**Product**
A hot wire cutter for large expanded polystyrene blocks. It cuts in three directions: flat sheets, upright cuts along the block, and cuts to length.

**Who and why**
- Insulation and packaging converters buy whole blocks. They now turn and trim them by hand.
- One operator should cut a block to finished boards without turning it.

**Volume and price**
- 60 a year, each built to order.
- Middle-priced: cost matters more than looks or automation.

**Targets**
- Block: 6,000 x 1,250 x 1,250 mm, up to 250 kg.
- Sheets of 4 mm or thinner; power for 50 sheets in one pass and 15 cuts to length.
- Feed adjustable up to at least 1.5 m/min.
- Any full-height return stroke in under 2 minutes.
- The side-trimming wires are put away and brought back without a ladder.

**Site**
- Hall bay 11 m long, 3.2 m wide and 3.0 m high, controls included.
- Flat concrete floor; anchors allowed, no pits.
- Total mass under 2,700 kg.
- Ships in sections in a 40-foot container (door 2.34 m wide, 2.28 m high; 12.0 m long inside).
- Dry and indoors. Foam crumbs get everywhere. The hall has its own fume extraction.

**Supply and safety**
- 380 V three-phase, 50 Hz, 32 A outlet; 13.5 kW.
- Bare live wires at no more than 50 V AC.
- Emergency stop within reach at both ends; electrical equipment to IEC 60204-1.

**Our shop**
- We are steel fabricators, and bar and tube come in 6 m lengths.
- No money for moulds or casting patterns, and no machine that can mill a long frame after welding.

# The design

### Move the wires, not the block

A 6 m block that travels past fixed wires needs 12 m of track, and the bay is 11 m long. So the block lies still and a wire gantry travels along it. The gantry carries horizontal wires for sheets and upright wires for trimming.

Cuts to length need wires across the bed. Turning a 250 kg block is ruled out, so a third bank hangs between two long bars that sink through the block while the gantry is parked beyond it.

The two motions share space. With the bars up, the cross wires stand at 2,220 mm and the top of the gantry at 2,187 mm, which leaves 33 mm. The control lets the gantry run only with the bars up, and lets the bars sink only with the gantry parked.

### A bed that wires can pass through

Upright wires reach below the block, so nothing may support the bed between its ends. Six slats of 140 x 50 x 4 tube span 8.7 m at a pitch of 254 mm. Solid bars of that size would weigh 55 kg/m, or 2.9 t for the set, which is over the limit for the whole machine.

A slat weighs 11 kg/m and sags about 12 mm under its own weight. It is welded from a 6,000 and a 2,800 mm length with 15 mm of camber. Under a 250 kg block an inner slat carries a fifth, about 500 N, and bends a further 8 mm.

The lowest sheet wire runs 30 mm above the bed and takes off a skin. The cross wires stop 10 mm above the bed, inside that skin. A block that keeps its skin lies on 25 mm foam strips. The cross wires then finish 14 mm below it, and 6 mm below it where the bed bends most.

### A straight track without machining

A single 60 mm tube, with feet up to 2.6 m apart, would dip about 5 mm under one side of a 295 kg gantry, and the cut would follow. Each side is therefore a welded ladder 310 mm deep, with uprights every 740 mm and a 25 mm square bar as the rail. The top chord has a 6 mm wall, which gives the M6 rack screws six threads. The racks are clamped in line first and the chord is drilled through them, so no long frame has to be milled.

### Driving both sides of the gantry

A drive on one side would let a gantry with rails 1,490 mm apart run skew. One 25 mm axle turns a pinion on each side. The racks face down, so they shed crumbs and keep the carriage from lifting. Two wheels have flanges and two are plain, so the gauge may vary.

The pinions have a pitch diameter of 60 mm. At 55 Hz the motor turns at 1,507 rpm, and through 150:1 that gives 10 rpm x π x 0.06 m = 1.89 m/min. The reducer's 80 N m gives 80 / 0.03 = 2,670 N. I estimate the wire drag at 200 N, so ratio and speed settle this drive rather than force. The 0.37 kW motor can overload the reducer, so the inverter's current limit must protect it. Even on the 21 mm left under a keyway, 80 N m gives the axle only 44 MPa in torsion.

### Four corners that sink together

Chains on a winch would drop the bars if one broke. Four Tr32 x 6 screws have a lead angle of 3.8 degrees and hold by themselves when greased. One motor turns all four through a line shaft and 1:1 bevel boxes, so the corners cannot drift apart as four separate motors could.

At 187 rpm the bars move 18.7 mm/s. The motor unit gives 32 N m: 32 x 2π / 0.006 x 0.25 = about 8,400 N. The bars and their cutting drag need about 1,200 N. Each nut carries some 310 N on 2,700 mm² of thread, or 0.11 MPa, so plain bronze is enough. The screws hang from thrust bearings at the top and work in tension.

### Bars that bow sideways and sag

Twenty cross wires at 20 N pull each bar inwards with 400 N. A 100 x 50 x 3 tube on edge would bow 22 mm; lying flat it bows 8 mm. Lying flat it also sags 27 mm, but that load is constant, so camber removes it. The far bar also carries springs and cable hangers. A 17 kg counterweight near its middle takes out 15 mm, and camber takes the rest.

Bow and heat together slacken a cross wire by about 23 mm. A 0.6 N/mm spring would fall from 20 N to 6 N. The long 0.16 N/mm spring keeps 16 N.

### Heat, spacing and the trim wires

The wire is 0.4 mm nickel-chromium. A sheet wire has 12.4 ohm, so 32 V drives 2.6 A, and 60 wires take 155 A. Isolating transformers give 32 V on the gantry and 40 V for the cross wires.

The two gantry transformers ride on the carriage. If they stood in the console, 14 mm leads would have to flex in the energy chain, whose bend radius is only 75 mm. Instead the chain carries thin primary cables.

An M24 rod beside each upright spaces the sheet wires by its 3 mm pitch and feeds them current. Phenolic plates insulate it from the steel. The copper link is clamped metal to metal, so the contact does not depend on plastic.

The outer trim wires wind onto motor reels on the top beam, worked from the console. A 4 N m gearmotor on a 25 mm spool radius could pull 160 N and break the wire. A slip clutch set to 0.85 N m limits the pull to 34 N.

### How the shop makes it

At 60 a year, frames are sawn tube and laser-cut plate, welded and painted. The console is folded sheet. Shafts, wheels and pinions are turned, milled or hobbed from bar. Motors, gearboxes, screws, racks, bearings and switchgear are bought. Where a bolt crosses a hollow section, a welded sleeve takes the clamp load.

### Putting it together and keeping it running

The carriage goes onto the base first, then the racks slide in over its pinions. The bed is lowered over both. Portal and posts follow with bolts.

Put in from above through the head plates, the 1,741 mm guide rods would take 4.0 m of height. So each rod is first joined to its screw by the slider. The pair comes in sideways, the rod drops into its foot plate, and both are tied to the post. Then the top frame comes down over all four pairs from 160 mm above its place, and shims of 0 to 8 mm set the rods plumb. The bars go on after them. To change a screw or a rod, the top frame must be raised again.

Fixed cables lie in a tray, and hanging loops feed the bars. The front of the transformer box unscrews so that the transformers slide out under the bed. The scrapers come off to release a wheel.

### Check against the brief

- **Block size:** met at nominal height. On strips the block passes the reel motors by only 10 mm. The buyer has yet to give the height tolerance of the blocks; above 10 mm the reel motors must sit higher, and above 15 mm the gantry beam too.
- **250 kg:** met; its share of the block and its own weight load an inner slat with 1.74 kN m, or 38 MPa, and the steel yields at 235 MPa. The bed is rated for 3,000 N.
- **Three directions:** met, except that upright cuts cannot fall on the 50 mm wide slats. Slabs narrower than 204 mm may be held only by their neighbours. One can weigh 204 / 1,250 x 250 = 41 kg and may drop during unloading. Such a block must lie on foam strips laid across the bed, with loose boards thinner than 25 mm pushed in between them before unloading; whether the slabs stay up until then has to be tested before release.
- **4 mm sheets:** met, at 3 mm. Hooks stand 20 mm apart, so close wires fan out and only a few thin sheets suit one pass.
- **50 sheets, 15 lengths:** met in power, for 60 and 20 wires. The machine is fitted with 11 sheet, 3 upright and 7 cross wires; more are added to order.
- **Feed:** the gantry drive reaches 1.89 m/min; clean cutting at that speed is to be tested. Cuts to length miss the target: the bars sink at 187 x 0.006 = 1.12 m/min. For 1.5 m/min the lift motor must run at 67 Hz, and its torque there has to be worked out.
- **Return stroke:** met; 1,490 mm takes 80 s.
- **Trim wires without a ladder:** to be tested. The reels are worked from the console, but the lower ends are unhooked by hand and must park above the block, about 2 m up.
- **Bay:** met by the standing machine, at 9.82 x 2.82 x 2.63 m. Its height is also met while it is put up: the lift motor on the raised top frame reaches 2,627 + 160 = 2,787 mm. That leaves 213 mm under the ceiling, so the frame has to be lifted from below.
- **Floor:** met, without pits. One anchor hole of the near rear post lies under the end box and cannot be used, so that foot plate must get another hole clear of the box.
- **Mass:** met. The design figure is 2,200 kg; a tally by assembly comes nearer 2,380 kg, to be weighed.
- **Container:** the longest section is 8.8 m and the widest 2.24 m; packing them all into one container is to be tried.
- **Crumbs:** scrapers and sealed wheel bearings are fitted; to be tested in use.
- **Supply:** met; full wire banks take 10.4 kW and the two main motors about 1.6 kW, which leaves 1.5 kW of the 13.5 kW for losses and controls.
- **50 V:** met, at 32 and 40 V. But IEC 60204-1 accepts low voltage alone as protection only up to 25 V AC, in dry places. Guards that cut the heat when opened aren't in the model yet and must be added.
- **Stops:** met. Two buttons sit on the desk and one at the far end. IEC 60204-1 asks for at least 600 mm above the floor, and in the wall of the end box the far one would sit at 540 mm. A short tube on top of the box lifts it to 666 mm. The rest of that standard is to be tested.
- **Price:** not costed; bought parts and shop hours have to be priced before release.

design.py (build123d, millimetres) builds the pieces and their assembly, and ends with product, the parts list, where each made piece names the folder of its shop programs. Its other words: bodies: what moves as one, the first standing still; joins: how the copies of a body hold; joints: a tree, each at 0 in the pose drawn; stops: copies that meet at the end of a range; couples: gears, screws, belts and cables; cables: drawn only; order: each copy with the way it comes from, and how far; show: about six seconds of the product at work; carries: the load of its use; yearly: how many are made in a year; spec: the ratings, loads, sizes and flows of such a product; drives: what moves each axis; tools: tool points with their payload. Part 1 of 5:

FILE: design.py
"""Three-way hot wire cutter for foam blocks of 6000 x 1250 x 1250: fixed slatted bed, travelling wire gantry, cross-cut bars on four screws, desk console."""

import math

from build123d import *


X, Y, Z = Vector(1, 0, 0), Vector(0, 1, 0), Vector(0, 0, 1)
SIDES = (-1, 1)
LOW, HIGH = (Align.CENTER, Align.CENTER, Align.MIN), (Align.CENTER, Align.CENTER, Align.MAX)
CLEAR = {4: 4.5, 5: 5.5, 6: 6.6, 8: 9, 10: 11, 12: 13}  # clearance holes; a hole at a thread's own size is tapped

# Base: two ladder frames, each chord in two lengths
LENGTH = 8800
TUBE, WALL, CHORD_WALL = 60, 4, 6  # the walls of the main hollow sections
DEEP_TUBE = 100  # posts, bed legs and gantry uprights, along the bed
LADDER_X = 745
FLOOR_GAP, LADDER_TOP = 20, 330
BOTTOM_Z, TOP_Z = FLOOR_GAP + TUBE / 2, LADDER_TOP - TUBE / 2
INNER_X, OUTER_X = LADDER_X - TUBE / 2, LADDER_X + TUBE / 2
RUNG, RUNG_Z = TOP_Z - BOTTOM_Z - TUBE, (TOP_Z + BOTTOM_Z) / 2
RUNG_PITCH, RUNGS = 740, 11
END_Y = (LENGTH - TUBE) / 2
POST_Y, MEMBER_Y = 3700, 1250
RAIL, RAIL_END = 25, 4310
RAIL_STOP = (50, 12, 65)
FOOT_PAD, FOOT_PAD_X, FOOT_X, FOOT_YS = (130, 90, 15), 720, 680, (1170, 3790, 4240)
FOOT_D, FOOT_BASE, FOOT_HEIGHT = 70, 4, 52  # the jack screw in each pad
TRAY, TRAY_X, TRAY_T = (70, 2 * MEMBER_Y, 25), 615, 3  # for the fixed cables
MODULE, PINION_TEETH, RACK_TEETH, RACK = 3, 20, 866, 30  # rack and pinion
RACK_YS, RACK_PIN_YS, RACK_PIN = range(200, 4100, 425), (1150, 1370, 3900), (8, 40)  # its screws, and a pin near each end of each length
RACK_LINE = TOP_Z - RACK / 2 + MODULE

# Bed
BED_Z, SLAT, SLAT_PITCH, SLATS = 730, (50, 140), 254, 6  # the outer slats carry the block's edges and its side trims
LONG_SLAT = 6000  # one stock length; each slat is butt welded with 15 mm of camber against its weight, and drawn straight
BED_BEAM = 1600
BED_END_Y, BED_BEAM_Z = (LENGTH - DEEP_TUBE) / 2, BED_Z - SLAT[1] - TUBE / 2
LEG_PLATE, LEG_BORE = (6, TUBE, 140), 30  # a packer, chosen to suit, and a clamp plate at each leg, whose wide crush tubes take up the length of bed and base
LEG_X, LEG_FOOT, LEG_TOP = INNER_X - LEG_PLATE[0] - TUBE / 2, FLOOR_GAP + TUBE, BED_BEAM_Z - TUBE / 2
LEG_BOLT_ZS = (130, 220)

POST_X, POST_TOP, POST_CAP = 1025, 2400, 3
POST_FOOT, POST_FOOT_X, ANCHOR = (150, 170, 10), 1000, (-35, 68, 12.5)
STUB_X = POST_X - TUBE
END_PLATE, END_BOLTS = (150, 60, 12), 110  # bolted joints, so that the frame can be shipped
CRUSH_WALL = {8: 1.5, 10: 2.5}  # by bolt: tubes welded through a hollow section, where a bolt would crush it
CRUSH_HOLE = {d: CLEAR[d] + 2 * wall for d, wall in CRUSH_WALL.items()}
LEG_HOLE = LEG_BORE + 2 * CRUSH_WALL[10]
TIE = STUB_X - TUBE / 2 - OUTER_X - END_PLATE[2]
OUTRIGGER, OUTRIGGER_TUBE, OUTRIGGER_TOP = 580, 50, 600
PAD, PAD_HOLES = (70, 45, 8), 52  # tapped, for sensors, earth studs and mounting plates
EARTH_Z, BASE_EARTH_X = 720, -450  # earth studs in the console and on the base
CONDUIT_D, CONDUIT_WALL, CONDUIT_TOP, CLIP_ZS, CLIP_H, CLIP_T = 32, 1.5, 2220, (740, 1450, 2130), 70, 3
CONDUIT_X, CONDUIT_Y = -(POST_X + TUBE / 2 + CONDUIT_D / 2), POST_Y + 75

# End box, for the cross wires' transformer
END_BOX, END_BOX_X, END_BOX_Y = (260, 600, 590), -960, POST_Y + DEEP_TUBE / 2 + 300
BOX_T, BOX_FLANGE, BOX_FLOOR, BOX_END_T, LID_T = 3, 25, 8, 6, 2
VENT, VENT_PITCH = 8, 24  # slots too narrow for a finger
END_BOX_Z = POST_FOOT[2] + BOX_FLOOR
END_BOX_TOP = END_BOX_Z + END_BOX[2] + BOX_T
END_GLAND_YS, END_GLAND_Z = (-220, -160, 160, 220), 110  # in the inner wall
TOP_GLAND = (60, -230)
STOP_TUBE, STOP_TUBE_Y, STOP_UP = 100, END_BOX[1] / 2 - DEEP_TUBE / 2 - 10, 55  # stands on the box, and lifts the far stop button to 666 above the floor
COVER_SCREWS = (END_BOX[1] - 34, END_BOX[2] - 80)
END_BOX_EARTH, BOX_EARTH = (0, -160), (420, 60)  # an earth stud in the floor of each transformer box

# Top frame
BEAM_H, BEAM_Z, BEAM_BOLT_Z, END_BEAM_Z = 80, 2310, 2305, 2325
SHIM = 4  # behind each end plate; chosen from 0 to 8, so that the guide rods stand plumb
BEAM = POST_Y - DEEP_TUBE / 2 - SHIM - END_PLATE[2]  # each of its two lengths
SPAN = 2 * POST_X - TUBE
TOP_MEMBER, TOP_MEMBER_WALL, TOP_MEMBER_YS = 40, 3, [-2100 + 1570 * k for k in range(4)]
PLATE_T, HEAD_W, HEAD_PAD = 12, 80, 160
HEAD_Z = BEAM_Z - BEAM_H / 2 - PLATE_T

# Lift: screws Tr32 x 6, bevel boxes, line shaft
SCREW_X, SCREW_Y, ROD_Y = 950, 3420, 3520
SCREW_D, LEAD, ROD_D, SHAFT_D = 32, 6, 25, 20
SHAFT_CHAMFER, ROD_SINK = 0.5, ROD_D + 2  # lead-ins at the ends of rods and shafts, and in the head plates
SCREW_FOOT_Z, SCREW_FOOT, SCREW_FOOT_FROM = 529, 90, 3355
SCREW_ZS = (490, 550, 2250, 2390)  # foot, thread from and to, top
ROD_STEP = 20  # a screw comes in this much higher, through the fork of its foot plate, so that its guide rod can drop into that plate
TOP_LIFT = 160  # raised by this much, the top frame clears the posts and the screws
NUT_D, NUT_L, NUT_FLANGE, NUT_FLANGE_T, NUT_PCD = 50, 60, 78, 12, 64  # bronze flange nut
BUSH_D, BUSH_L, BUSH_FLANGE, BUSH_FLANGE_T, BUSH_PCD, BUSH_SINK = 40, 59, 62, 8, 51, 5.1  # self-aligning linear ball bush with the flange of LMF25
SLEEVE_D, SLEEVE = 42, 84
CUBE, NECK, QUILL, QUILL_END, CUBE_HOLES, CUBE_SIDE_HOLES = 80, 80, 45, 92, (60, 60), (60, 30)  # mitre gearbox
THRUST_D, THRUST_H = 40, 14  # thrust ball bearing 51204
CENTRES, REDUCER_W, REDUCER_R, REDUCER_PCD = 50, 88, 60, 85  # worm reducer of size 50
LIFT_RATIO, LIFT_FLANGE = 7.5, 80
GRUB_BACK = 4  # from the end of a flange bearing's inner ring
REDUCER_Y = TOP_MEMBER_YS[-1] + TOP_MEMBER / 2 + REDUCER_W / 2
LINE_FROM, LINE_PARTS, SHAFT_GAP = -SCREW_Y + QUILL, 4, 1  # the line shaft's lengths
LINE_PITCH = (REDUCER_Y - LINE_FROM) / LINE_PARTS
LINE_SHAFT, TAIL_SHAFT, CROSS_SHAFT = LINE_PITCH - SHAFT_GAP, SCREW_Y - QUILL - REDUCER_Y - SHAFT_GAP, SCREW_X - QUILL - SHAFT_GAP
SHAFT_HOLE = 30
KEYS = {14: (5, 5, 3, 20), 19: (6, 6, 3.5, 30), 20: (6, 6, 3.5, 20), 25: (8, 7, 4, 32)}  # DIN 6885 by shaft (width, height, depth in the shaft, length)
KEY_END = 4  # from a keyway to the end of its shaft
COUPLING_D, COUPLING = 40, 60
UCFL204, UCFL205 = (20, 113, 60, 90, 12, 12, 25.5, 15, 47, 33.3, 28.2), (25, 130, 68, 99, 16, 14, 27, 16, 52, 35.8, 33.7)  # bore, length, width, bolts, holes, flange, hub, middle, seat, height, inner ring
MOTOR_71, MOTOR_80 = (14, 30, 105, 85, 70, 138, 213, 112, 55), (19, 40, 120, 100, 80, 156, 237, 124, 92)  # IEC B14: shaft, its length, flange, bolts, spigot, body, length, terminal box, cowl

# Cross-cut bars. Each would sag 27 mm, of which the counterweight takes 15 from the far one; each is cambered in an even bow for the rest, and drawn straight
BAR, BAR_WALL, BAR_Z, BAR_END = 50, 3, 980, 3370
BAR_W = 100  # the tube lies flat, so that 20 wires at 20 N bow it by only 8 mm
BAR_X = SCREW_X + (BAR_W - BAR) / 2
BAR_BOLT_YS, BAR_PLAY = (3295, 3345), 5  # slots in the sliders take up the frame's length
SLIDER_W, SLIDER_FROM, SLIDER_TO = 80, 3270, 3580
SLIDER_Z = BAR_Z - BAR / 2 - PLATE_T
LIFT_DOWN, LIFT_UP = SCREW_FOOT_Z + PLATE_T + SLEEVE - SLIDER_Z + BUSH_FLANGE_T, HEAD_Z - SLEEVE - SLIDER_Z - BUSH_L + BUSH_FLANGE_T
STANDOFF_D, STANDOFF, STANDOFF_STUD, SEAT = 25, 20, 7, (30, 30, 8)  # insulators under the conductors and wire bars, each on a tapped seat
CONDUCTOR_D, CONDUCTOR, CONDUCTOR_PARTS = 25, 1320, 5
CONDUCTOR_Z = BAR_Z + BAR / 2 + SEAT[2] + STANDOFF + CONDUCTOR_D / 2
CONDUCTOR_LUG, HEAD_HOLE = 600, 11  # screws sit inside the tube, so that the locators pass over them
CONDUCTOR_SLOTS, CONDUCTOR_PLAY = (-CONDUCTOR / 4, CONDUCTOR / 4), 5  # slots take up the welds' shrinkage and the aluminium's growth
STANDOFF_YS = [CONDUCTOR / 4 + k * CONDUCTOR / 2 for k in range(CONDUCTOR_PARTS)]
LOCATOR_D, LOCATOR_T, LOCATOR_EYE, LOCATOR_LEG = 41, 8, 28, 11  # a claw, set anywhere on the conductor for the length of cut
CLAW, CLAW_PLAY, THUMB_SCREW = 3, 0.4, 16  # it lifts off when its screw is backed out by the depth of the claw
CROSS_WIRE_YS = range(-3000, 3001, 1000)
HANGER, HANGER_YS, HANGER_BAND, HANGER_T = (230, 170), (-3170, 2790), 25, 6
FEED_BOX, FEED_BOX_HOLES = (50, 70, 80), (-110, -150)
FLAG = (130, 100, 4)  # trips the travel sensors
LIFT_FLAG, FLAG_ARM_T, FLAG_DROP, FLAG_LAP = (40, 10, 190), 6, 99, 45  # a bar on an arm under the near slider trips the lift sensors
SENSOR, SENSOR_EAR, SENSOR_PLAY, OVERRUN = (30, 40, 52), 5, 4, 5  # slotted ears; the lift's limits trip this far before its stops
FLAG_TOP = BAR_Z - BAR / 2 - FLAG_DROP
LIFT_SENSOR_ZS = (FLAG_TOP - LIFT_FLAG[2] + LIFT_DOWN + OVERRUN, 1665, FLAG_TOP + LIFT_UP - OVERRUN)  # lower limit; change to cutting speed, with the wires 39 over a block on its strips; upper limit
TRAVEL_SENSOR_YS = (-3580, 3950, 4030)  # front limit, parked, rear limit; at the rear limit the flag still covers the parked sensor

# Counterweight of the far bar
ROPE_X, ROPE_Y, ROPE_D = 985, 200, 5
SHEAVE_R, SHEAVE_D, SHEAVE_RIM, SHEAVE_HUB, SHEAVE_GROOVE, SHEAVE_Z = 90, 190, 20, 70, 6, 2455
SHEAVE_X = ROPE_X + SHEAVE_R
WEIGHT, WEIGHT_Z, EYE_THREAD = (100, 100, 215), 1350, 17
BAR_EYE_THREAD = 80  # the rope's eye bolt passes through the far bar
KEEPER, KEEPER_HOLE = (125, 30, 6), 8  # keeps the rope on the sheave

GANTRY_Y, CAR_FRONT, CAR_REAR = -680, -1050, -200
CHANNEL, CHANNEL_T, CHANNEL_TOP = (80, 85), 5, 465
CAP_T, CAP_LOW, BUFFER_D, BUFFER, BUFFER_Z = 8, 335, 30, 25, 378  # scrapers, and their rubber buffers
CAP_BLOCK, CAP_SCREWS, CAP_PLAY, CAP_GAP = (56, 12, 28), 32, 2, (4, 1)  # they are set in slots, and come off to let a wheel out
TRAVEL_FRONT, TRAVEL_REAR = -RAIL_END - CAR_FRONT + CAP_T + BUFFER, RAIL_END - CAR_REAR - CAP_T - BUFFER
WHEEL_D, WHEEL_FLANGE, WHEEL_W, WHEEL_PLAY, WHEEL_YS = 90, 104, 36, 1, (-940, -280)
WHEEL_Z = LADDER_TOP + RAIL + WHEEL_D / 2
BORE, RACE, BEARING_W, SHOULDER_D, CIRCLIP = 20, 47, 14, 40, (49.5, 1.85, 1.75)  # ball bearing 6204; DIN 472 groove, its width, ring
SEAT_D = RACE - 0.025  # N7, as the outer ring turns
PIN_D, PIN_HEAD, PIN_FLATS, PIN_THREAD, PIN = BORE - 0.01, (30, 6), 24, 31, 110  # g6, with an M20 thread at the end
SPACER_D, SPACER_BORE, SPACER = 27, 20.5, CHANNEL[0] / 2 - CHANNEL_T - BEARING_W
CROSS_BEAM_Z, AXLE_Y = CHANNEL_TOP - 2 * CHANNEL_T - TUBE / 2, -440
CROSS_BEAM_YS = (CAR_FRONT + TUBE / 2, AXLE_Y)
AXLE_D, AXLE_END, AXLE_Z = 25, 708, RACK_LINE - MODULE * PINION_TEETH / 2  # the driven axle and its pinions
PINION_W, PINION_HUB, PINION, BACKLASH = 26, 48, 48, 0.3
AXLE_HANGER_X, AXLE_HANGER, AXLE_HOLE = 620, (12, 120, 70), 40  # outer face; thickness, width, reach under the axle
MESH_PLAY = 2  # the axle with its reducer is set up or down to mesh with the racks
TRAVEL_RATIO, TRAVEL_FLANGE, DRIVE_X = 150, 130, -520  # the travel drive, behind the yellow box
BOX, BOX_Y, BOX_LOW = (960, 290, 325), -685, 115  # the yellow box
BOX_SCREW_XS, BOX_GLAND_YS, BOX_GLAND_Z = (-420, 0, 420), (-70, 0, 70), 250
BOX_SCREW_IN, FRONT_GAP = BOX_FLANGE - 5, 1  # the front unscrews, so that the transformers slide out under the bed
GLAND_PLATE, GLAND_PLATE_X, TRAILING_PITCH, TRAILING_Z = (160, 6, 218), 525, 40, 335  # grips the trailing cables
BIG_CORE, SMALL_CORE, CORE_X = (240, 130, 230), (190, 100, 180), 230  # heating transformers
ARM, ARM_Y, ARM_EYE = (70, 245, 8), -420, (64, 224, 16)  # lean, height, thickness

# Energy chain of the travel; its upper run glides on the lower one, and before the fixed end on two bars
CHAIN, CHAIN_INSIDE, CHAIN_R, CHAIN_X = (76, 23), (63, 17), 75, 535  # outside, inside, bend radius
BEND_LINKS, LYING_LINKS, CHAIN_PITCH = 6, 10, 39  # in the bend, and always in the trough
CHAIN_FLOOR = (CHAIN[1] - CHAIN_INSIDE[1]) / 2
BRACKET, BRACKET_SCREWS, CHAIN_LANES = 40, 53, 11
TROUGH, TROUGHS, GLIDE_BAR, GLIDE_PITCH = (88, 2720, 50), 3, (10, 3000, 22), 64
TROUGH_YS = [LENGTH / 2 - (TROUGHS - k - 0.5) * TROUGH[1] for k in range(TROUGHS)]
TROUGH_FLOOR = FLOOR_GAP + TUBE + TRAY_T
CHAIN_LOW, CHAIN_HIGH = TROUGH_FLOOR + CHAIN[1] / 2, TROUGH_FLOOR + CHAIN[1] / 2 + 2 * CHAIN_R
TOW_PLATE, TOW_FROM, TOW_Z = (80, 198, 6), AXLE_Y + TUBE / 2 + GLAND_PLATE[1], CHAIN_HIGH - CHAIN[1] / 2
CHAIN_FIXED, CHAIN_MOVING = 0, TOW_FROM + TOW_PLATE[1]  # where it leaves its brackets
CHAIN_BEND_Y = CHAIN_MOVING + TRAVEL_REAR / 2 + 10  # it moves by half the travel, and stays in the trough

# Portal
UPRIGHT_W, BEAM_UNDER = 50, 2020
UPRIGHT_HOLES, UPRIGHT_HOLES_Z = 26, 1730  # a pair in the front of each upright
SHELF_Z, SHELF_T, SHELF, SHELF_BOLTS = 675, 10, (-40, 85, 196), 150  # from and to across, and length
FLANGE_W = 80
GANTRY_BEAM = 1580
BAR_ARM_TUBE, BAR_ARM, BAR_ARM_Z = 40, 220, 490
INSULATOR_T, INSULATOR_BOLTS, INSULATOR_R = 15, ((58, -70), (58, 30)), 8
INSULATOR = ((-50, -175), (145, -175), (145, 60), (35, 60), (35, -105), (-50, -105))  # about the upright
PITCH_ROD_D, PITCH_ROD, PITCH_ROD_AT = 24, 1420, (-25, -150)  # threaded rod M24: its 3 mm pitch spaces the wires
HOOK_TUBE, HOOK_WALL, HOOK_POSTS, PLUG_T = 40, 2, ((120, -135), (120, -50)), 10
HOOK_FROM, HOOK_TO = SHELF_Z + SHELF_T + INSULATOR_T, BEAM_UNDER - SHELF_T - INSULATOR_T
STRIP, STRIP_Z, HOOK_D, HOOK_EDGE, HOOK_PITCH, HOOKS = (30, 4, 1240), 1370, 6, 7, 40, 31  # hooks for the horizontal wires
SKIN = 30  # the lowest wire takes off the block's skin; the cross wires stop inside it
SHEET_WIRE_ZS = range(BED_Z + SKIN, HOOK_TO, 3 * HOOK_PITCH)
TAB_T, TAB_W, TAB_EYE, TAB = 3, 30, 56, 145  # the link that feeds a pitch rod, clamped between two nuts
CRIMP_LUGS = {6: (14, 2, 11, 42), 10: (20, 3, 15, 55)}  # by screw: palm, its thickness, barrel, length
WIRE_BAR, LOWER_BAR, UPPER_BAR, LOWER_BAR_X, UPPER_BAR_X = (5, 45), 1240, 1080, 540, 460
BAR_PITCH, LOWER_LUG_X, UPPER_LUG_X, BAR_LUG_Z = 20, -400, 500, -12
BAR_ARM_X, BAR_HOOK = LADDER_X - UPRIGHT_W / 2 - BAR_ARM / 2, 13
WIRE_Y = GANTRY_Y - DEEP_TUBE / 2 - SEAT[2] - STANDOFF - WIRE_BAR[0] / 2
WIRE_D, TRIM_X = 0.4, 600
SPRING_D, SPRING_WIRE, SPRING_LEAN = 14, 1.25, 15
SPRING_COIL, CROSS_SPRING_COIL = 45, 168  # drawn out from 22 and 80 free, to 20 N; the long ones keep 16 N when hot, with the bars bowed by a full bank
LOOP_R = (SPRING_D - SPRING_WIRE) / 2
REEL_X, REEL_Y, STAND, STAND_WALL = 420, GANTRY_Y - 140, 100, 6
REEL_Z = BEAM_UNDER + UPRIGHT_W + BEAM_H
REEL_ARM_T, REEL_FRAME, REEL_GEARHEAD, REEL_MOTOR, REEL_PCD, REEL_SHAFT = 10, 90, 55, 80, 104, (12, 36)  # the motor ends above the block
SPOOL_D, SPOOL_CORE, SPOOL, SPOOL_FLANGE, SPOOL_EYE, SPOOL_GAP = 70, 50, 16, 4, 2, 1  # takes up a vertical wire
CLUTCH, CLUTCH_HUB = (38, 14), (30, 10)  # it slips at 0.85 N m, so that the motor tensions the wire over its guide but cannot break it
SPOOL_SEAT, SPOOL_BORE = CLUTCH[0] - 0.08, CLUTCH_HUB[0] + 2
GUIDE_HEAD, GUIDE_SHANK, GUIDE_RELIEF, GUIDE_BORE, GUIDE_MOUTH = (20, 10), (12, 26), (9.4, 4), 4, 7  # leads the current into that wire, which slides over its rounded mouth
GUIDE_NUT = 6
RING_TAGS, RING_TAG_T, RING_TAG_BARREL = {6: (6.4, 12, 18.4), 12: (13, 19.2, 21.4)}, 1, (5.6, 6.2)  # the ends of each guide's lead, by screw: hole, ring, reach

# Console; depths count from its back
CONSOLE_AT = (-1255, -4905, 0)
DESK_W, DESK_D, DESK_H, SHEET = 700, 500, 1110, 2
PLINTH_D, PLINTH = 510, 50
CONSOLE_ANCHORS = [(s * 280, -230) for s in SIDES]  # tubes for two floor anchors M10, behind the doors
BODY_D, TOP_D, UNDER_Z, KINK_Z, NOSE_Z = 295, 150, 740, 955, 850
DESK_LIP = 25
KINK_D = BODY_D - (BODY_D - TOP_D) * (KINK_Z - UNDER_Z) / (DESK_H - UNDER_Z)
OPENING, OPENING_Z, DOOR_GAP, MULLION, MULLION_WALL = (640, 630), 400, 3, (30, 15), 1.5
DOOR = (OPENING[0] / 2 - 1.5 * DOOR_GAP, OPENING[1] - 2 * DOOR_GAP)
HINGE_D, HINGE_L, HINGE_ZS = 10, 50, (185, 605)
HINGE_X, HINGE_Y = (OPENING[0] - DOOR_GAP) / 2, -BODY_D - math.sqrt(HINGE_D**2 - DOOR_GAP**2) / 2
DOOR_SWING = 197
TONGUE, TONGUE_LAP, PACKER = (36, 600), 14, 24  # the right door shuts over a strip on the left one, so that one lock holds both
LOCK_D, LOCK_AT, LOCK_GRIP, LOCK_CAM, LOCK_SQUARE = 19, (45, 390), 20, 42, 8
METER, METER_XS, METER_UP, METER_BODY, METER_STUDS = (110, 80, 14), (-160, 45, 250), 90, 60, 88
KNOB_XS, KNOB_DOWN = (-155, 0, 155), 85
SELECTOR_XS, SELECTOR_DOWN = (-62, 0, 62), 180
START_XS, STOP_XS, BUTTON_DOWN, BUTTON_HOLE = (-280, 220), (-220, 280), 215, 22.3
KEYPAD, KEYPAD_X, KEYPAD_DOWN, KEYPAD_BODY, KEYPAD_STUDS = (70, 120, 6), 270, 95, 40, 100
ISOLATOR_AT = (-205, 865)  # in the right side
REEL_SELECTOR_YS, REEL_SELECTOR_Z = (-170, -110), 790  # wind, off and unwind for each reel, under the isolator
CONSOLE_GLAND_XS, CONSOLE_GLAND_Z = range(-90, 311, 50), 95
PANEL, PANEL_X, PANEL_Z, PANEL_PADS = (280, 4, 560), 165, 420, 520  # two mounting plates, and all that is on them
PANEL_Y = -SHEET - PAD[2] - PANEL[1]
UNIT_XS, UNIT_Z, UNIT_HOLES, UNIT_EAR = (-90, 0, 90), 135, 160, 4
CAPACITOR, CAPACITOR_XS, CAPACITOR_Z = (37, 28, 17), (-105, -55), -250  # one for each reel motor
CAPACITOR_EAR, CAPACITOR_HOLE, CAPACITOR_TAG, CAPACITOR_TAGS = (11, 12, 2.5), (-24.5, 4.3), (6.3, 8, 0.8), 18
DIN_RAIL, DIN_ZS, DIN_SCREWS = (260, 35, 7.5), (-40, -180), 240  # EN 60715 top-hat rail
DIN_UNITS = {  # width, height, depth and poles of what clips on the rails
    "Breaker": (54, 82, 70, 3), "Control breaker": (36, 82, 70, 2), "Heat breaker": (36, 82, 70, 2), "Contactor": (45, 77, 86, 4), "Stop relay": (23, 99, 112, 3), "Relay": (16, 76, 68, 2),
    "Logic module": (107, 90, 58, 12), "Terminal row": (130, 68, 60, 25), "Heat terminal row": (87, 58, 46, 14), "Mains terminal row": (41, 58, 46, 5),
}
GLAND_D, GLAND_HOLE, GLAND_BORE, GLAND_OUT, GLAND_IN = 25, 25.4, 17, 28, 13  # cable gland M25 x 1.5
PLUG, PLUG_AT = (80, 170), (-760, -4770)  # IEC 60309 plug, 32 A


def facing(spot, way, across=None):
    """A place at spot whose z axis points along way."""
    return Location(Plane(origin=spot, z_dir=way, x_dir=across or (Y if abs(Vector(way).X) > 0.5 else X)))


DESK_PLANE = facing((0, -KINK_D, KINK_Z), Vector(0, NOSE_Z - KINK_Z, DESK_D - KINK_D))
METER_PLANE = facing((0, -KINK_D, KINK_Z), Vector(0, KINK_Z - DESK_H, KINK_D - TOP_D))


def hollow(plane, w, h, wall):
    """The section of a cold-formed tube."""
    with BuildSketch(plane) as section:
        RectangleRounded(w, h, 2 * wall)
        RectangleRounded(w - 2 * wall, h - 2 * wall, wall, mode=Mode.SUBTRACT)
    return section.sketch


def folded(plane, corners, t):
    """The section of a sheet that is folded left at each outer corner, with an inner radius of its thickness."""
    with BuildSketch(plane) as section:
        with BuildLine():
            FilletPolyline(*corners, radius=2 * t)
            offset(amount=t, side=Side.LEFT)
        make_face()
    return section.sketch


def turned(*corners):
    """Half a section through the z axis, from (radius, z) corners."""
    with BuildSketch(Plane.XZ) as section:
        with BuildLine():
            Polyline(*corners, close=True)
        make_face()
    return section.sketch


def outline(plane, corners, radius=0):
    with BuildSketch(plane) as shape:
        with BuildLine():
            Polyline(*corners, close=True)
        make_face()
        if radius:
            fillet(shape.vertices(), radius)
    return shape.sketch


def holes(d, depth, spots, way=Z):
    """Holes that reach depth each way from their spots."""
    with Locations(*[facing(spot, way) for spot in spots]):
        Cylinder(d / 2, 2 * depth, mode=Mode.SUBTRACT)


def slots(d, play, depth, spots, way, along):
    """Holes in which a screw can be set by play each way."""
    with BuildSketch(*[Plane(facing(spot, way, along)) for spot in spots], mode=Mode.PRIVATE) as shape:
        SlotCenterToCenter(2 * play, d)
    extrude(shape.sketch, amount=depth, both=True, mode=Mode.SUBTRACT)


def square(pcd):
    """Four spots at 45 degrees on a bolt circle."""
    return grid(pcd / math.sqrt(2), pcd / math.sqrt(2))


def grid(a, b):
    return [(i * a / 2, j * b / 2) for i in SIDES for j in SIDES]


def key_seat(d, place):
    """A DIN 6885 keyway in a shaft; place lies on the axis, x along it, z toward the key."""
    w, _, depth, long = KEYS[d]
    with BuildSketch(Plane(place).offset(d / 2 - depth)) as slot:
        SlotOverall(long, w)
    extrude(slot.sketch, amount=d, mode=Mode.SUBTRACT)


def key_top(d):
    """From the axis to the floor of a hub's keyway."""
    return d / 2 - KEYS[d][2] + KEYS[d][1] + 0.3


def keyed_bore(d, long, place=Location()):
    """A bore along z of the place, with its keyway toward x."""
    with Locations(place):
        Cylinder(d / 2, long, mode=Mode.SUBTRACT)
        Box(key_top(d), KEYS[d][0], long, align=(Align.MIN, Align.CENTER, Align.CENTER), mode=Mode.SUBTRACT)


def key_spots(long, d=SHAFT_D):
    return [s * (long / 2 - KEY_END - KEYS[d][3] / 2) for s in SIDES]


AXLE_KEYS = [*key_spots(2 * AXLE_END, AXLE_D), DRIVE_X]


# ---- Base


def make_bottom_chord():
    with BuildPart() as chord:
        extrude(hollow(Plane.ZX, TUBE, TUBE, WALL), amount=LENGTH / 4, both=True)
        holes(CRUSH_HOLE[10], TUBE, [(0, POST_Y - LENGTH / 4 + s * END_BOLTS / 2, 0) for s in SIDES], X)
    return chord.part


def make_top_chord():
    with BuildPart() as chord:
        extrude(hollow(Plane.ZX, TUBE, TUBE, CHORD_WALL), amount=LENGTH / 4, both=True)
        # Drilled in the welded base, through the racks, which are clamped in pitch and parallel to the rails
        holes(6, 2 * CHORD_WALL, [(-TUBE / 2, y - LENGTH / 4, 0) for y in RACK_YS], X)
        holes(RACK_PIN[0], 2 * CHORD_WALL, [(-TUBE / 2, y - LENGTH / 4, 0) for y in RACK_PIN_YS], X)
    return chord.part


def make_ladder_upright():
    with BuildPart() as upright:
        extrude(hollow(Plane.XY, TUBE, TUBE, WALL), amount=RUNG / 2, both=True)
    return upright.part


def make_ladder_end():
    with BuildPart() as upright:
        extrude(hollow(Plane.XY, TUBE, TUBE, WALL), amount=RUNG / 2, both=True)
        holes(CRUSH_HOLE[10], TUBE, [(0, 0, z - RUNG_Z) for z in LEG_BOLT_ZS], X)
    return upright.part


def make_cross_member():
    with BuildPart() as member:
        extrude(hollow(Plane.YZ, TUBE, TUBE, WALL), amount=INNER_X, both=True)
    return member.part


def make_end_member():
    with BuildPart() as member:
        extrude(hollow(Plane.YZ, DEEP_TUBE, TUBE, WALL), amount=INNER_X, both=True)
    return member.part


def crush_tube(bolt, long):
    with BuildPart() as tube:
        with BuildSketch():
            Circle(CRUSH_HOLE[bolt] / 2)
            Circle(CLEAR[bolt] / 2, mode=Mode.SUBTRACT)
        extrude(amount=-long)
    return tube.part


def make_crush_tube():
    return crush_tube(10, TUBE)


def make_long_crush_tube():
    return crush_tube(10, DEEP_TUBE)


def make_short_crush_tube():
    return crush_tube(10, TOP_MEMBER)


def make_motor_crush_tube():
    return crush_tube(8, TOP_MEMBER)


def make_bar_crush_tube():
    return crush_tube(10, BAR)


def make_rail():
    with BuildPart() as rail:
        Box(RAIL, RAIL_END, RAIL)
    return rail.part


def make_rail_stop():
    with BuildPart() as stop:
        Box(*RAIL_STOP, align=LOW)
        fillet(stop.edges().filter_by(Axis.Y).group_by(Axis.Z)[-1], 10)
    return stop.part


def make_foot_pad():
    with BuildPart() as pad:
        Box(*FOOT_PAD)
        fillet(pad.edges().filter_by(Axis.Z), 8)
        holes(16, FOOT_PAD[2], [(FOOT_X - FOOT_PAD_X, 0, 0)])
    return pad.part


def open_tray(w, long, h):
    with BuildPart() as tray:
        extrude(folded(Plane.XZ, [(-w / 2, h), (-w / 2, 0), (w / 2, 0), (w / 2, h)], TRAY_T), amount=long / 2, both=True)
    return tray.part


def make_cable_tray():
    return open_tray(*TRAY)


def make_chain_trough():
    with BuildPart() as trough:
        add(open_tray(*TROUGH))
        holes(CLEAR[5], 2 * TRAY_T, [(s * BRACKET_SCREWS / 2, CHAIN_FIXED - BRACKET / 2 - TROUGH_YS[1], 0) for s in SIDES])  # the middle length takes the chain's fixed end
    return trough.part


def make_glide_bar():
    with BuildPart() as bar:
        Box(*GLIDE_BAR, align=LOW)
    return bar.part


# ---- Bed


def make_long_slat():
    with BuildPart() as slat:
        extrude(hollow(Plane.ZX, SLAT[1], SLAT[0], WALL), amount=LONG_SLAT / 2, both=True)
    return slat.part


def make_short_slat():
    with BuildPart() as slat:
        extrude(hollow(Plane.ZX, SLAT[1], SLAT[0], WALL), amount=(LENGTH - LONG_SLAT) / 2, both=True)
    return slat.part


def make_bed_beam():
    top, low = BED_BEAM / 2, BED_BEAM / 2 - TUBE
    with BuildPart() as beam:
        extrude(hollow(Plane.YZ, DEEP_TUBE, TUBE, WALL), amount=top, both=True)
        extrude(outline(Plane.XZ, [(-low, -TUBE / 2), (low, -TUBE / 2), (top, TUBE / 2), (-top, TUBE / 2)]), amount=DEEP_TUBE, both=True, mode=Mode.INTERSECT)  # mitred ends
    return beam.part


def make_bed_leg():
    with BuildPart() as leg:
        extrude(hollow(Plane.XY, TUBE, DEEP_TUBE, WALL), amount=LEG_TOP - LEG_FOOT)
        holes(LEG_HOLE, TUBE, [(0, END_Y - BED_END_Y, z - LEG_FOOT) for z in LEG_BOLT_ZS], X)
    return leg.part


def make_leg_crush_tube():
    with BuildPart() as tube:
        with BuildSketch():
            Circle(LEG_HOLE / 2)
            Circle(LEG_BORE / 2, mode=Mode.SUBTRACT)
        extrude(amount=-TUBE)
    return tube.part


def make_leg_plate():
    with BuildPart() as plate:
        Box(*LEG_PLATE)
        fillet(plate.edges().filter_by(Axis.X), 5)
        holes(CLEAR[10], LEG_PLATE[0], [(0, 0, z - sum(LEG_BOLT_ZS) / 2) for z in LEG_BOLT_ZS], X)
    return plate.part


def make_middle_leg():
    with BuildPart() as leg:
        extrude(hollow(Plane.XY, TUBE, DEEP_TUBE, WALL), amount=LEG_TOP - LEG_FOOT)
    return leg.part


# ---- Posts


def make_post():
    with BuildPart() as post:
        extrude(hollow(Plane.XY, TUBE, DEEP_TUBE, WALL), amount=POST_TOP - POST_FOOT[2])
        holes(CRUSH_HOLE[10], DEEP_TUBE, [(0, 0, BEAM_BOLT_Z - POST_FOOT[2] + s * END_BOLTS / 2) for s in SIDES], Y)
        holes(CRUSH_HOLE[10], TUBE, [(0, 0, END_BEAM_Z - POST_FOOT[2] + s * END_BOLTS / 2) for s in SIDES], X)
    return post.part


def make_post_cap():
    with BuildPart() as cap:
        with BuildSketch():
            RectangleRounded(TUBE, DEEP_TUBE, 2 * WALL)
        extrude(amount=POST_CAP)
    return cap.part


def make_post_foot():
    with BuildPart() as foot:
        Box(*POST_FOOT)
        fillet(foot.edges().filter_by(Axis.Z), 8)
        holes(ANCHOR[2], POST_FOOT[2], [(ANCHOR[0], s * ANCHOR[1], 0) for s in SIDES])  # floor anchors M10
    return foot.part


def make_post_stub():
    with BuildPart() as stub:
        extrude(hollow(Plane.XY, TUBE, DEEP_TUBE, WALL), amount=SCREW_FOOT_Z - POST_FOOT[2])
    return stub.part


def make_post_tie():
    with BuildPart() as tie:
        extrude(hollow(Plane.YZ, TUBE, TUBE, WALL), amount=TIE / 2, both=True)
    return tie.part


def make_end_plate():
    with BuildPart() as plate:
        Box(*END_PLATE, align=LOW)
        fillet(plate.edges().filter_by(Axis.Z), 5)
        holes(10, END_PLATE[2], [(s * END_BOLTS / 2, 0, 0) for s in SIDES])
    return plate.part


def make_shim():
    """It slides in from the side, over two loose bolts."""
    with BuildPart() as shim:
        Box(*END_PLATE[:2], SHIM, align=LOW)
        fillet(shim.edges().filter_by(Axis.Z), 5)
        slots(CLEAR[10], END_PLATE[1] / 2, SHIM, [(s * END_BOLTS / 2, END_PLATE[1] / 2, 0) for s in SIDES], Z, Y)
    return shim.part


def make_screw_foot_plate():
    near, far = SCREW_FOOT_FROM - SCREW_Y, POST_Y + DEEP_TUBE / 2 - SCREW_Y
    with BuildPart() as plate:
        with Locations((0, (near + far) / 2)):
            Box(SCREW_FOOT, far - near, PLATE_T)
        fillet(plate.edges().filter_by(Axis.Z).group_by(Axis.Y)[0], 25)
        slots(AXLE_HOLE, SCREW_FOOT / 2, PLATE_T, [(SCREW_FOOT / 2, 0, 0)], Z, X)  # the fork
        holes(10, PLATE_T, [(0, s * UCFL204[3] / 2, 0) for s in SIDES])
        holes(ROD_D, PLATE_T, [(0, ROD_Y - SCREW_Y, 0)])
    return plate.part


def make_outrigger_rail():
    with BuildPart() as rail:
        extrude(hollow(Plane.ZX, OUTRIGGER_TUBE, OUTRIGGER_TUBE, BAR_WALL), amount=OUTRIGGER / 2, both=True)
    return rail.part


def make_outrigger_upright():
    with BuildPart() as upright:
        extrude(hollow(Plane.XY, OUTRIGGER_TUBE, OUTRIGGER_TUBE, BAR_WALL), amount=OUTRIGGER_TOP - POST_FOOT[2] - 2 * OUTRIGGER_TUBE)
    return upright.part


def make_tapped_pad():
    with BuildPart() as pad:
        Box(*PAD, align=LOW)
        holes(5, PAD[2], [(s * PAD_HOLES / 2, 0, 0) for s in SIDES])
    return pad.part


def make_conduit():
    with BuildPart() as conduit:
        with BuildSketch():
            Circle(CONDUIT_D / 2)
            Circle(CONDUIT_D / 2 - CONDUIT_WALL, mode=Mode.SUBTRACT)
        extrude(amount=CONDUIT_TOP - END_BOX_TOP)
    return conduit.part


def make_conduit_clip():
    out, front = -TUBE / 2 - CONDUIT_D - CLIP_T, -DEEP_TUBE / 2 - CLIP_T  # about the post
    with BuildPart() as clip:
        extrude(folded(Plane.XY, [(out, CONDUIT_Y - POST_Y + CONDUIT_D / 2), (out, front), (TUBE / 2 - 2 * WALL, front)], CLIP_T), amount=CLIP_H / 2, both=True)
    return clip.part


def make_end_box_shell():
    w, d, h = END_BOX[0] / 2, END_BOX[1] / 2, END_BOX[2]
    with BuildPart() as shell:
        extrude(folded(Plane.XY, [(-w, BOX_FLANGE - d), (-w, -d), (w, -d), (w, d), (-w, d), (-w, d - BOX_FLANGE)], BOX_T), amount=h)
        holes(CLEAR[5], 2 * BOX_T, [(-w, y, h / 2 + z) for y, z in grid(*COVER_SCREWS)], X)
        holes(GLAND_HOLE, 2 * BOX_T, [(w, y, END_GLAND_Z) for y in END_GLAND_YS], X)
        for z in range(260, 360, VENT_PITCH):  # air for the transformer
            with BuildSketch(Plane.YZ.offset(w)):
                with Locations((0, z), (0, z + 180)):
                    SlotOverall(300, VENT)
            extrude(amount=-BOX_T, mode=Mode.SUBTRACT)
    return shell.part


def core_feet(core):
    return grid(core[0] - 40, core[1] + 50)


def make_end_box_floor():
    with BuildPart() as floor:
        Box(*END_BOX[:2], BOX_FLOOR, align=HIGH)
        holes(8, BOX_FLOOR, [(y, x, 0) for x, y in core_feet(SMALL_CORE)])
        holes(5, BOX_FLOOR, [END_BOX_EARTH])
    return floor.part


def make_end_box_top():
    with BuildPart() as top:
        Box(*END_BOX[:2], BOX_T, align=LOW)
        fillet(top.edges().filter_by(Axis.Z), 2 * BOX_T)
        holes(GLAND_HOLE, BOX_T, [TOP_GLAND, (CONDUIT_X - END_BOX_X, CONDUIT_Y - END_BOX_Y)])
        with Locations((0, STOP_TUBE_Y)):  # the stop button's contacts and cable pass here
            Box(TUBE - 3 * WALL, DEEP_TUBE - 3 * WALL, 3 * BOX_T, mode=Mode.SUBTRACT)
    return top.part


def make_stop_tube():
    with BuildPart() as tube:
        extrude(hollow(Plane.XY, TUBE, DEEP_TUBE, WALL), amount=STOP_TUBE)
        holes(BUTTON_HOLE, 2 * WALL, [(0, DEEP_TUBE / 2, STOP_UP)], Y)
    return tube.part


def make_end_box_cover():
    with BuildPart() as cover:
        Box(LID_T, END_BOX[1] - 4 * BOX_T, END_BOX[2] - 2 * BOX_T, align=(Align.MAX, Align.CENTER, Align.CENTER))
        fillet(cover.edges().filter_by(Axis.X), 4)
        holes(CLEAR[5], LID_T, [(0, y, z) for y, z in grid(*COVER_SCREWS)], X)
    return cover.part


# ---- Top frame and lift drive


def make_top_beam():
    with BuildPart() as beam:
        extrude(hollow(Plane.ZX, BEAM_H, TUBE, WALL), amount=BEAM / 2, both=True)
    return beam.part


def make_end_beam():
    with BuildPart() as beam:
        extrude(hollow(Plane.YZ, TUBE, TUBE, WALL), amount=SPAN / 2 - SHIM - END_PLATE[2], both=True)
    return beam.part


def make_top_member():
    with BuildPart() as member:
        extrude(hollow(Plane.YZ, TOP_MEMBER, BEAM_H, TOP_MEMBER_WALL), amount=SPAN / 2, both=True)
        holes(SHAFT_HOLE, TOP_MEMBER, [(0, 0, 0)], Y)
        holes(CRUSH_HOLE[10], TOP_MEMBER, [(s * UCFL204[3] / 2, 0, 0) for s in SIDES], Y)
    return member.part


def make_motor_member():
    with BuildPart() as member:
        extrude(hollow(Plane.YZ, TOP_MEMBER, BEAM_H, TOP_MEMBER_WALL), amount=SPAN / 2, both=True)
        holes(SHAFT_HOLE, TOP_MEMBER, [(0, 0, 0)], Y)
        holes(CRUSH_HOLE[8], TOP_MEMBER, [(x, 0, z) for x, z in square(REDUCER_PCD)], Y)
    return member.part


def make_head_plate():
    end, step, near, far = POST_X + TUBE / 2 - 2 * WALL, POST_X - HEAD_PAD, -HEAD_W / 2 - 5, ROD_Y - SCREW_Y + 35
    with BuildPart() as plate:
        extrude(outline(Plane.XY, [(-end, near), (end, near), (end, far), (step, far), (step, -near), (-step, -near), (-step, far), (-end, far)], 10), amount=PLATE_T)
        holes(SHAFT_HOLE, PLATE_T, [(s * SCREW_X, 0, 0) for s in SIDES])
        with Locations(*[facing((s * SCREW_X, ROD_Y - SCREW_Y, 0), -Z) for s in SIDES]):  # the plate comes down over the rods
            CounterSinkHole(ROD_D / 2, ROD_SINK / 2, counter_sink_angle=90)
        holes(CLEAR[8], PLATE_T, [(s * SCREW_X + x, y, 0) for s in SIDES for x, y in grid(*CUBE_HOLES)] + [(x, y, 0) for y, x in grid(*CUBE_SIDE_HOLES)])
    return plate.part


def keyed_shaft(d, long, seats):
    """Bright bar, h8, along x, with its keyways on top."""
    with BuildPart() as shaft:
        Cylinder(d / 2 - 0.01, long, rotation=(0, 90, 0))
        chamfer(shaft.edges().filter_by(GeomType.CIRCLE), SHAFT_CHAMFER)
        for x in seats:
            key_seat(d, Pos(x, 0, 0))
    return shaft.part


def make_line_shaft():
    return keyed_shaft(SHAFT_D, LINE_SHAFT, key_spots(LINE_SHAFT))


def make_tail_shaft():
    return keyed_shaft(SHAFT_D, TAIL_SHAFT, key_spots(TAIL_SHAFT))


def make_cross_shaft():
    return keyed_shaft(SHAFT_D, CROSS_SHAFT, key_spots(CROSS_SHAFT))


def make_coupling():
    with BuildPart() as coupling:
        Cylinder(COUPLING_D / 2, COUPLING)
        Cylinder(SHAFT_D / 2, COUPLING, mode=Mode.SUBTRACT)
        chamfer(coupling.edges().filter_by(GeomType.CIRCLE), 1)
        keyed_bore(SHAFT_D, COUPLING)
        holes(8, COUPLING_D / 2, [(0, COUPLING_D / 2, s * COUPLING / 4) for s in SIDES], Y)
    return coupling.part


def make_guide_rod():
    with BuildPart() as rod:
        Cylinder(ROD_D / 2 - 0.01, HEAD_Z + PLATE_T - SCREW_FOOT_Z, align=LOW)  # g6
        chamfer(rod.edges().filter_by(GeomType.CIRCLE), SHAFT_CHAMFER)
    return rod.part


def make_stop_sleeve():
    with BuildPart() as sleeve:
        Cylinder(SLEEVE_D / 2, SLEEVE)
        Cylinder(ROD_D / 2, SLEEVE, mode=Mode.SUBTRACT)
        chamfer(sleeve.edges().filter_by(GeomType.CIRCLE), 1)
        holes(8, SLEEVE_D / 2, [(0, SLEEVE_D / 2, 0)], Y)
    return sleeve.part


def make_sheave_cheek():
    low, back = BEAM_Z + BEAM_H / 2 - SHEAVE_Z, POST_X - SHEAVE_X  # about the sheave's axis
    with BuildPart() as cheek:
        extrude(outline(Plane.XZ, [(back - TUBE / 2 + 2 * WALL, low), (back + TUBE / 2 - 2 * WALL, low), (35, -15), (25, 30), (-30, 30)]), amount=CHANNEL_T / 2, both=True)
        holes(BORE, CHANNEL_T, [(0, 0, 0)], Y)
    return cheek.part


def bearing_seat():
    """The bore of a wheel: two 6204 between a shoulder and a circlip."""
    w, r = WHEEL_W / 2, SEAT_D / 2
    return [(r + 1, w), (r, w - 1), (r, BEARING_W + CIRCLIP[1]), (CIRCLIP[0] / 2, BEARING_W + CIRCLIP[1]), (CIRCLIP[0] / 2, BEARING_W), (r, BEARING_W), (r, -BEARING_W), (SHOULDER_D / 2, -BEARING_W), (SHOULDER_D / 2, -w)]


def make_sheave():
    w, r, hub, rim = WHEEL_W / 2, SHEAVE_D / 2, SHEAVE_HUB / 2, SHEAVE_RIM / 2
    with BuildPart() as sheave:
        revolve(turned(*bearing_seat(), (hub, -w), (hub, -rim), (r, -rim), (r, rim), (hub, rim), (hub, w)), Axis.Z)
        with BuildSketch(Plane.XZ):  # the rope's groove
            with Locations((r, 0)):
                SlotOverall(2 * (r - SHEAVE_R) + ROPE_D, SHEAVE_GROOVE)
        revolve(axis=Axis.Z, mode=Mode.SUBTRACT)
    return sheave.part


def make_rope_keeper():
    with BuildPart() as keeper:
        with Locations((POST_X + TUBE / 2 - SHEAVE_X - SHEAVE_R, 0)):
            Box(*KEEPER, align=(Align.MIN, Align.CENTER, Align.CENTER))
        fillet(keeper.edges().filter_by(Axis.Z).group_by(Axis.X)[-1], 10)
        holes(KEEPER_HOLE, KEEPER[2], [(0, 0, 0)])
    return keeper.part


def make_counterweight():
    with BuildPart() as weight:
        Box(*WEIGHT, align=HIGH)
        holes(10, EYE_THREAD + 8, [(0, 0, 0)])
    return weight.part


# ---- Cross-cut bars


def make_lift_bar():
    with BuildPart() as bar:
        extrude(hollow(Plane.ZX, BAR, BAR_W, BAR_WALL), amount=BAR_END)
        holes(CRUSH_HOLE[10], BAR, [(SCREW_X - BAR_X, y, 0) for y in BAR_BOLT_YS])
    return bar.part


def make_rope_bar():
    """The rear half of the far bar."""
    with BuildPart() as bar:
        add(make_lift_bar())
        holes(CRUSH_HOLE[10], BAR, [(ROPE_X - BAR_X, ROPE_Y, 0)])
    return bar.part


def make_insulator_seat():
    with BuildPart() as seat:
        Box(*SEAT, align=LOW)
        holes(6, SEAT[2], [(0, 0, 0)])
    return seat.part


def make_slider_plate():
    with BuildPart() as plate:
        with Locations((0, (SLIDER_FROM + SLIDER_TO) / 2 - SCREW_Y)):
            Box(SLIDER_W, SLIDER_TO - SLIDER_FROM, PLATE_T, align=LOW)
        fillet(plate.edges().filter_by(Axis.Z), 8)
        holes(SCREW_D + 4, PLATE_T, [(0, 0, 0)])
        holes(6, PLATE_T, [(x, y, 0) for x, y in square(NUT_PCD)])
        holes(BUSH_D + 0.3, PLATE_T, [(0, ROD_Y - SCREW_Y, 0)])
        holes(5, PLATE_T, [(x, ROD_Y - SCREW_Y + y, 0) for x, y in square(BUSH_PCD)])
        slots(CLEAR[10], BAR_PLAY, PLATE_T, [(0, y - SCREW_Y, 0) for y in BAR_BOLT_YS], Z, Y)
    return plate.part


def make_conductor():
    with BuildPart() as tube:
        with BuildSketch(Plane.ZX):
            Circle(CONDUCTOR_D / 2)
            Circle(CONDUCTOR_D / 2 - BAR_WALL, mode=Mode.SUBTRACT)
        extrude(amount=CONDUCTOR / 2, both=True)
        for d, depth in ((HEAD_HOLE, CONDUCTOR_D - BAR_WALL), (CLEAR[6], CONDUCTOR_D + 1)):
            slots(d, CONDUCTOR_PLAY, depth, [(0, y, CONDUCTOR_D / 2) for y in CONDUCTOR_SLOTS], Z, Y)
            holes(d, depth, [(0, CONDUCTOR_LUG, CONDUCTOR_D / 2)])
    return tube.part


def make_wire_locator():
    with BuildPart() as locator:
        with BuildSketch(Plane.XZ):
            with Locations((-CLAW / 2, 0)):
                SlotCenterToCenter(CLAW, LOCATOR_D)
            with Locations((LOCATOR_EYE / 2, 0)):
                SlotCenterToCenter(LOCATOR_EYE, 2 * HOOK_EDGE)
            with Locations((-(CLAW + CLAW_PLAY) / 2, 0)):
                SlotCenterToCenter(CLAW, CONDUCTOR_D + CLAW_PLAY, mode=Mode.SUBTRACT)
            with Locations((-CLAW - CLAW_PLAY / 2, -LOCATOR_D / 2)):
                Rectangle(CONDUCTOR_D + CLAW_PLAY, LOCATOR_D, mode=Mode.SUBTRACT)
            with Locations((0, -LOCATOR_LEG - LOCATOR_D / 2)):
                Rectangle(2 * LOCATOR_D, LOCATOR_D, mode=Mode.SUBTRACT)
        extrude(amount=LOCATOR_T / 2, both=True)
        holes(HOOK_D, LOCATOR_T, [(LOCATOR_EYE, 0, 0)], Y)
        holes(4, LOCATOR_D / 2, [(-LOCATOR_D / 2, 0, 0)], X)
    return locator.part


def make_cable_hanger():
    (long, drop), band = HANGER, HANGER_BAND
    with BuildPart() as hanger:
        extrude(outline(Plane.YZ, [(0, 0), (0, -drop), (band, -drop), (long, -band), (long, 0)]), amount=HANGER_T / 2, both=True)
        extrude(outline(Plane.YZ, [(band, -band), (band, 1.4 * band - drop), (long - 2 * band, -band)], 6), amount=HANGER_T, both=True, mode=Mode.SUBTRACT)
        holes(CLEAR[5], HANGER_T, [(0, band / 2, z) for z in FEED_BOX_HOLES], X)
    return hanger.part


def make_sensor_flag():
    with BuildPart() as flag:
        Box(*FLAG, align=LOW)
        fillet(flag.edges().filter_by(Axis.Z), 4)
    return flag.part


def make_lift_flag():
    with BuildPart() as flag:
        Box(*LIFT_FLAG, align=HIGH)
    return flag.part


def make_flag_arm():
    w, reach, low = LIFT_FLAG[0] / 2, POST_X - SCREW_X - SLIDER_W / 2, -FLAG_LAP  # about the flag's top
    with BuildPart() as arm:
        extrude(outline(Plane.XZ, [(-w - 5, low), (w + 5, low), (w + 5, FLAG_DROP - 40), (reach, FLAG_DROP - 30), (reach, FLAG_DROP), (-w - 5, FLAG_DROP)]), amount=-FLAG_ARM_T)
        fillet(arm.edges().filter_by(Axis.Y).group_by(Axis.X)[0], 5)
    return arm.part

# ---- Carriage


def make_side_channel():
    w, h = CHANNEL
    with BuildPart() as channel:
        extrude(folded(Plane.XZ, [(w / 2, -h), (w / 2, 0), (-w / 2, 0), (-w / 2, -h)], CHANNEL_T), amount=(CAR_REAR - CAR_FRONT) / 2, both=True)
        holes(BORE, w, [(0, y - (CAR_FRONT + CAR_REAR) / 2, WHEEL_Z - CHANNEL_TOP) for y in WHEEL_YS], X)
    return channel.part


def make_rail_scraper():
    """It pushes foam crumbs off the rail, which it does not touch."""
    with BuildPart() as cap:
        with Locations((0, 0, CAP_BLOCK[2])):
            Box(CHANNEL[0], CAP_T, CHANNEL_TOP + CAP_BLOCK[2] - CAP_LOW, align=HIGH)
        fillet(cap.edges().filter_by(Axis.Y), 2 * CHANNEL_T)
        with Locations((0, 0, LADDER_TOP + RAIL + CAP_GAP[1] - CHANNEL_TOP)):
            Box(RAIL + 2 * CAP_GAP[0], CAP_T, RAIL, align=HIGH, mode=Mode.SUBTRACT)
        holes(8, CAP_T, [(0, 0, BUFFER_Z - CHANNEL_TOP)], Y)
        slots(CLEAR[6], CAP_PLAY, CAP_T, [(s * CAP_SCREWS / 2, 0, CAP_BLOCK[2] / 2) for s in SIDES], Y, Z)
    return cap.part


def make_scraper_block():
    with BuildPart() as block:
        Box(*CAP_BLOCK, align=LOW)
        holes(6, CAP_BLOCK[1], [(s * CAP_SCREWS / 2, 0, CAP_BLOCK[2] / 2) for s in SIDES], Y)
    return block.part


def make_cross_beam():
    with BuildPart() as beam:
        extrude(hollow(Plane.YZ, TUBE, TUBE, WALL), amount=LADDER_X - CHANNEL[0] / 2, both=True)
    return beam.part


def make_gantry_stub():
    with BuildPart() as stub:
        extrude(hollow(Plane.XY, UPRIGHT_W, DEEP_TUBE, BAR_WALL), amount=SHELF_Z - PLATE_T - CHANNEL_TOP)
    return stub.part


def make_stub_flange():
    with BuildPart() as flange:
        Box(FLANGE_W, SHELF[2], PLATE_T, align=HIGH)
        fillet(flange.edges().filter_by(Axis.Z), 8)
        holes(12, PLATE_T, [(0, s * SHELF_BOLTS / 2, 0) for s in SIDES])
    return flange.part


def make_wire_bar_arm():
    with BuildPart() as arm:
        extrude(hollow(Plane.YZ, BAR_ARM_TUBE, BAR_ARM_TUBE, WALL), amount=BAR_ARM / 2, both=True)
    return arm.part


def hanger_plate():
    t, w, under = AXLE_HANGER
    with BuildPart() as hanger:
        with Locations((0, 0, -under)):
            Box(t, w, under + CROSS_BEAM_Z - TUBE / 2 - AXLE_Z, align=LOW)
        fillet(hanger.edges().filter_by(Axis.X).group_by(Axis.Z)[0], 25)
        holes(AXLE_HOLE, t, [(0, 0, 0)], X)
    return hanger.part


def make_axle_hanger():
    with BuildPart() as hanger:
        add(hanger_plate())
        holes(12, AXLE_HANGER[0], [(0, 0, s * UCFL205[3] / 2) for s in SIDES], X)
    return hanger.part


def make_reducer_hanger():
    with BuildPart() as hanger:
        add(hanger_plate())
        slots(CLEAR[8], MESH_PLAY, AXLE_HANGER[0], [(0, y, z) for y, z in square(REDUCER_PCD)], X, Z)
    return hanger.part


def box_side(gap):
    with BuildPart() as wall:
        extrude(folded(Plane.YZ, [(BOX_FLANGE + 5, BOX[2]), (0, BOX[2]), (0, 0), (BOX_FLANGE + 5, 0)], BOX_T), amount=BOX[0] / 2 - BOX_END_T - gap, both=True)
        holes(CLEAR[5], 2 * BOX_T, [(x, BOX_SCREW_IN, BOX[2]) for x in BOX_SCREW_XS])
    return wall.part


def make_box_front():
    with BuildPart() as wall:
        add(box_side(FRONT_GAP))
        holes(CLEAR[5], 2 * BOX_T, [(x, BOX_SCREW_IN, 0) for x in BOX_SCREW_XS])
    return wall.part


def make_box_back():
    with BuildPart() as wall:
        add(box_side(0))
        with BuildSketch(Plane.XZ):  # warm air leaves here, where no crumbs fall in
            with Locations((0, BOX_GLAND_Z)), GridLocations(VENT_PITCH, 0, 25, 1):
                SlotOverall(90, VENT, rotation=90)
        extrude(amount=-BOX_T, mode=Mode.SUBTRACT)
    return wall.part


def make_box_floor():
    with BuildPart() as floor:
        Box(BOX[0] - 2 * BOX_END_T, BOX[1] - 4 * BOX_T, BOX_FLOOR, align=LOW)
        holes(8, BOX_FLOOR, [(s * CORE_X + x, y, 0) for s in SIDES for x, y in core_feet(BIG_CORE)])
        holes(5, BOX_FLOOR, [BOX_EARTH] + [(x, BOX_SCREW_IN - BOX[1] / 2) for x in BOX_SCREW_XS])
        with BuildSketch():  # air for the transformers
            with GridLocations(VENT_PITCH, 0, 7, 1):
                SlotOverall(160, VENT + 2, rotation=90)
        extrude(amount=BOX_FLOOR, mode=Mode.SUBTRACT)
    return floor.part


def make_box_end():
    d, h, under = BOX[1] / 2, BOX[2], CROSS_BEAM_Z - TUBE / 2 + 2 * WALL - BOX_LOW
    front, rear = CROSS_BEAM_YS[0] + TUBE / 2 - BOX_Y, CROSS_BEAM_YS[1] - TUBE / 2 - BOX_Y
    with BuildPart() as end:
        extrude(outline(Plane.YZ, [(-d, 0), (d, 0), (d, under), (rear, under), (rear, h), (front, h), (front, under), (-d, under)]), amount=BOX_END_T / 2, both=True)
        holes(GLAND_HOLE, BOX_END_T, [(0, y, BOX_GLAND_Z) for y in BOX_GLAND_YS], X)
    return end.part


def make_box_lid():
    with BuildPart() as lid:
        Box(BOX[0], BOX[1], LID_T, align=LOW)
        fillet(lid.edges().filter_by(Axis.Z), 4)
        holes(CLEAR[5], LID_T, [(x, s * (BOX[1] / 2 - BOX_SCREW_IN), 0) for x in BOX_SCREW_XS for s in SIDES])
    return lid.part


def make_gland_plate():
    with BuildPart() as plate:
        with Locations((0, 0, TOW_Z - TOW_PLATE[2] - TRAILING_Z)):
            Box(*GLAND_PLATE, align=(Align.CENTER, Align.MIN, Align.MIN))
        fillet(plate.edges().filter_by(Axis.Y), 8)
        holes(GLAND_HOLE, GLAND_PLATE[1], [((k - 1.5) * TRAILING_PITCH, 0, 0) for k in range(4)], Y)
    return plate.part


def make_tow_plate():
    with BuildPart() as plate:
        Box(*TOW_PLATE, align=(Align.CENTER, Align.MAX, Align.MAX))
        holes(5, TOW_PLATE[2], [(s * BRACKET_SCREWS / 2, -BRACKET / 2, 0) for s in SIDES])
    return plate.part


def make_cable_arm():
    lean, h, t = ARM
    with BuildPart() as arm:
        extrude(outline(Plane.YZ, [(-70, 0), (35, 0), (lean + 16, h), (lean - 20, h), (0, 50)]), amount=t / 2, both=True)
        holes(ARM_EYE[2], t, [(0, *ARM_EYE[:2])], X)
    return arm.part


def make_guide_wheel():
    w, r, gauge = WHEEL_W / 2, WHEEL_FLANGE / 2, (RAIL + WHEEL_PLAY) / 2
    with BuildPart() as wheel:
        revolve(turned(*bearing_seat(), (r - 1, -w), (r, 1 - w), (r, -gauge), (WHEEL_D / 2, -gauge), (WHEEL_D / 2, gauge), (r, gauge), (r, w - 1), (r - 1, w)), Axis.Z)
    return wheel.part


def make_plain_wheel():
    w, r = WHEEL_W / 2, WHEEL_D / 2
    with BuildPart() as wheel:
        revolve(turned(*bearing_seat(), (r - 1, -w), (r, 1 - w), (r, w - 1), (r - 1, w)), Axis.Z)
    return wheel.part


def make_wheel_pin():
    r = PIN_D / 2
    with BuildPart() as pin:
        revolve(turned((0, PIN_HEAD[1]), (PIN_HEAD[0] / 2, PIN_HEAD[1]), (PIN_HEAD[0] / 2, 0), (r, 0), (r, 1.5 - PIN), (r - 1.5, -PIN), (0, -PIN)), Axis.Z)
        Box(2 * PIN_HEAD[0], PIN_FLATS, 3 * PIN, mode=Mode.INTERSECT)
    return pin.part


def make_wheel_spacer():
    with BuildPart() as spacer:
        Cylinder(SPACER_D / 2, SPACER, align=LOW)
        Cylinder(SPACER_BORE / 2, SPACER, align=LOW, mode=Mode.SUBTRACT)
    return spacer.part


def make_drive_axle():
    return keyed_shaft(AXLE_D, 2 * AXLE_END, AXLE_KEYS)
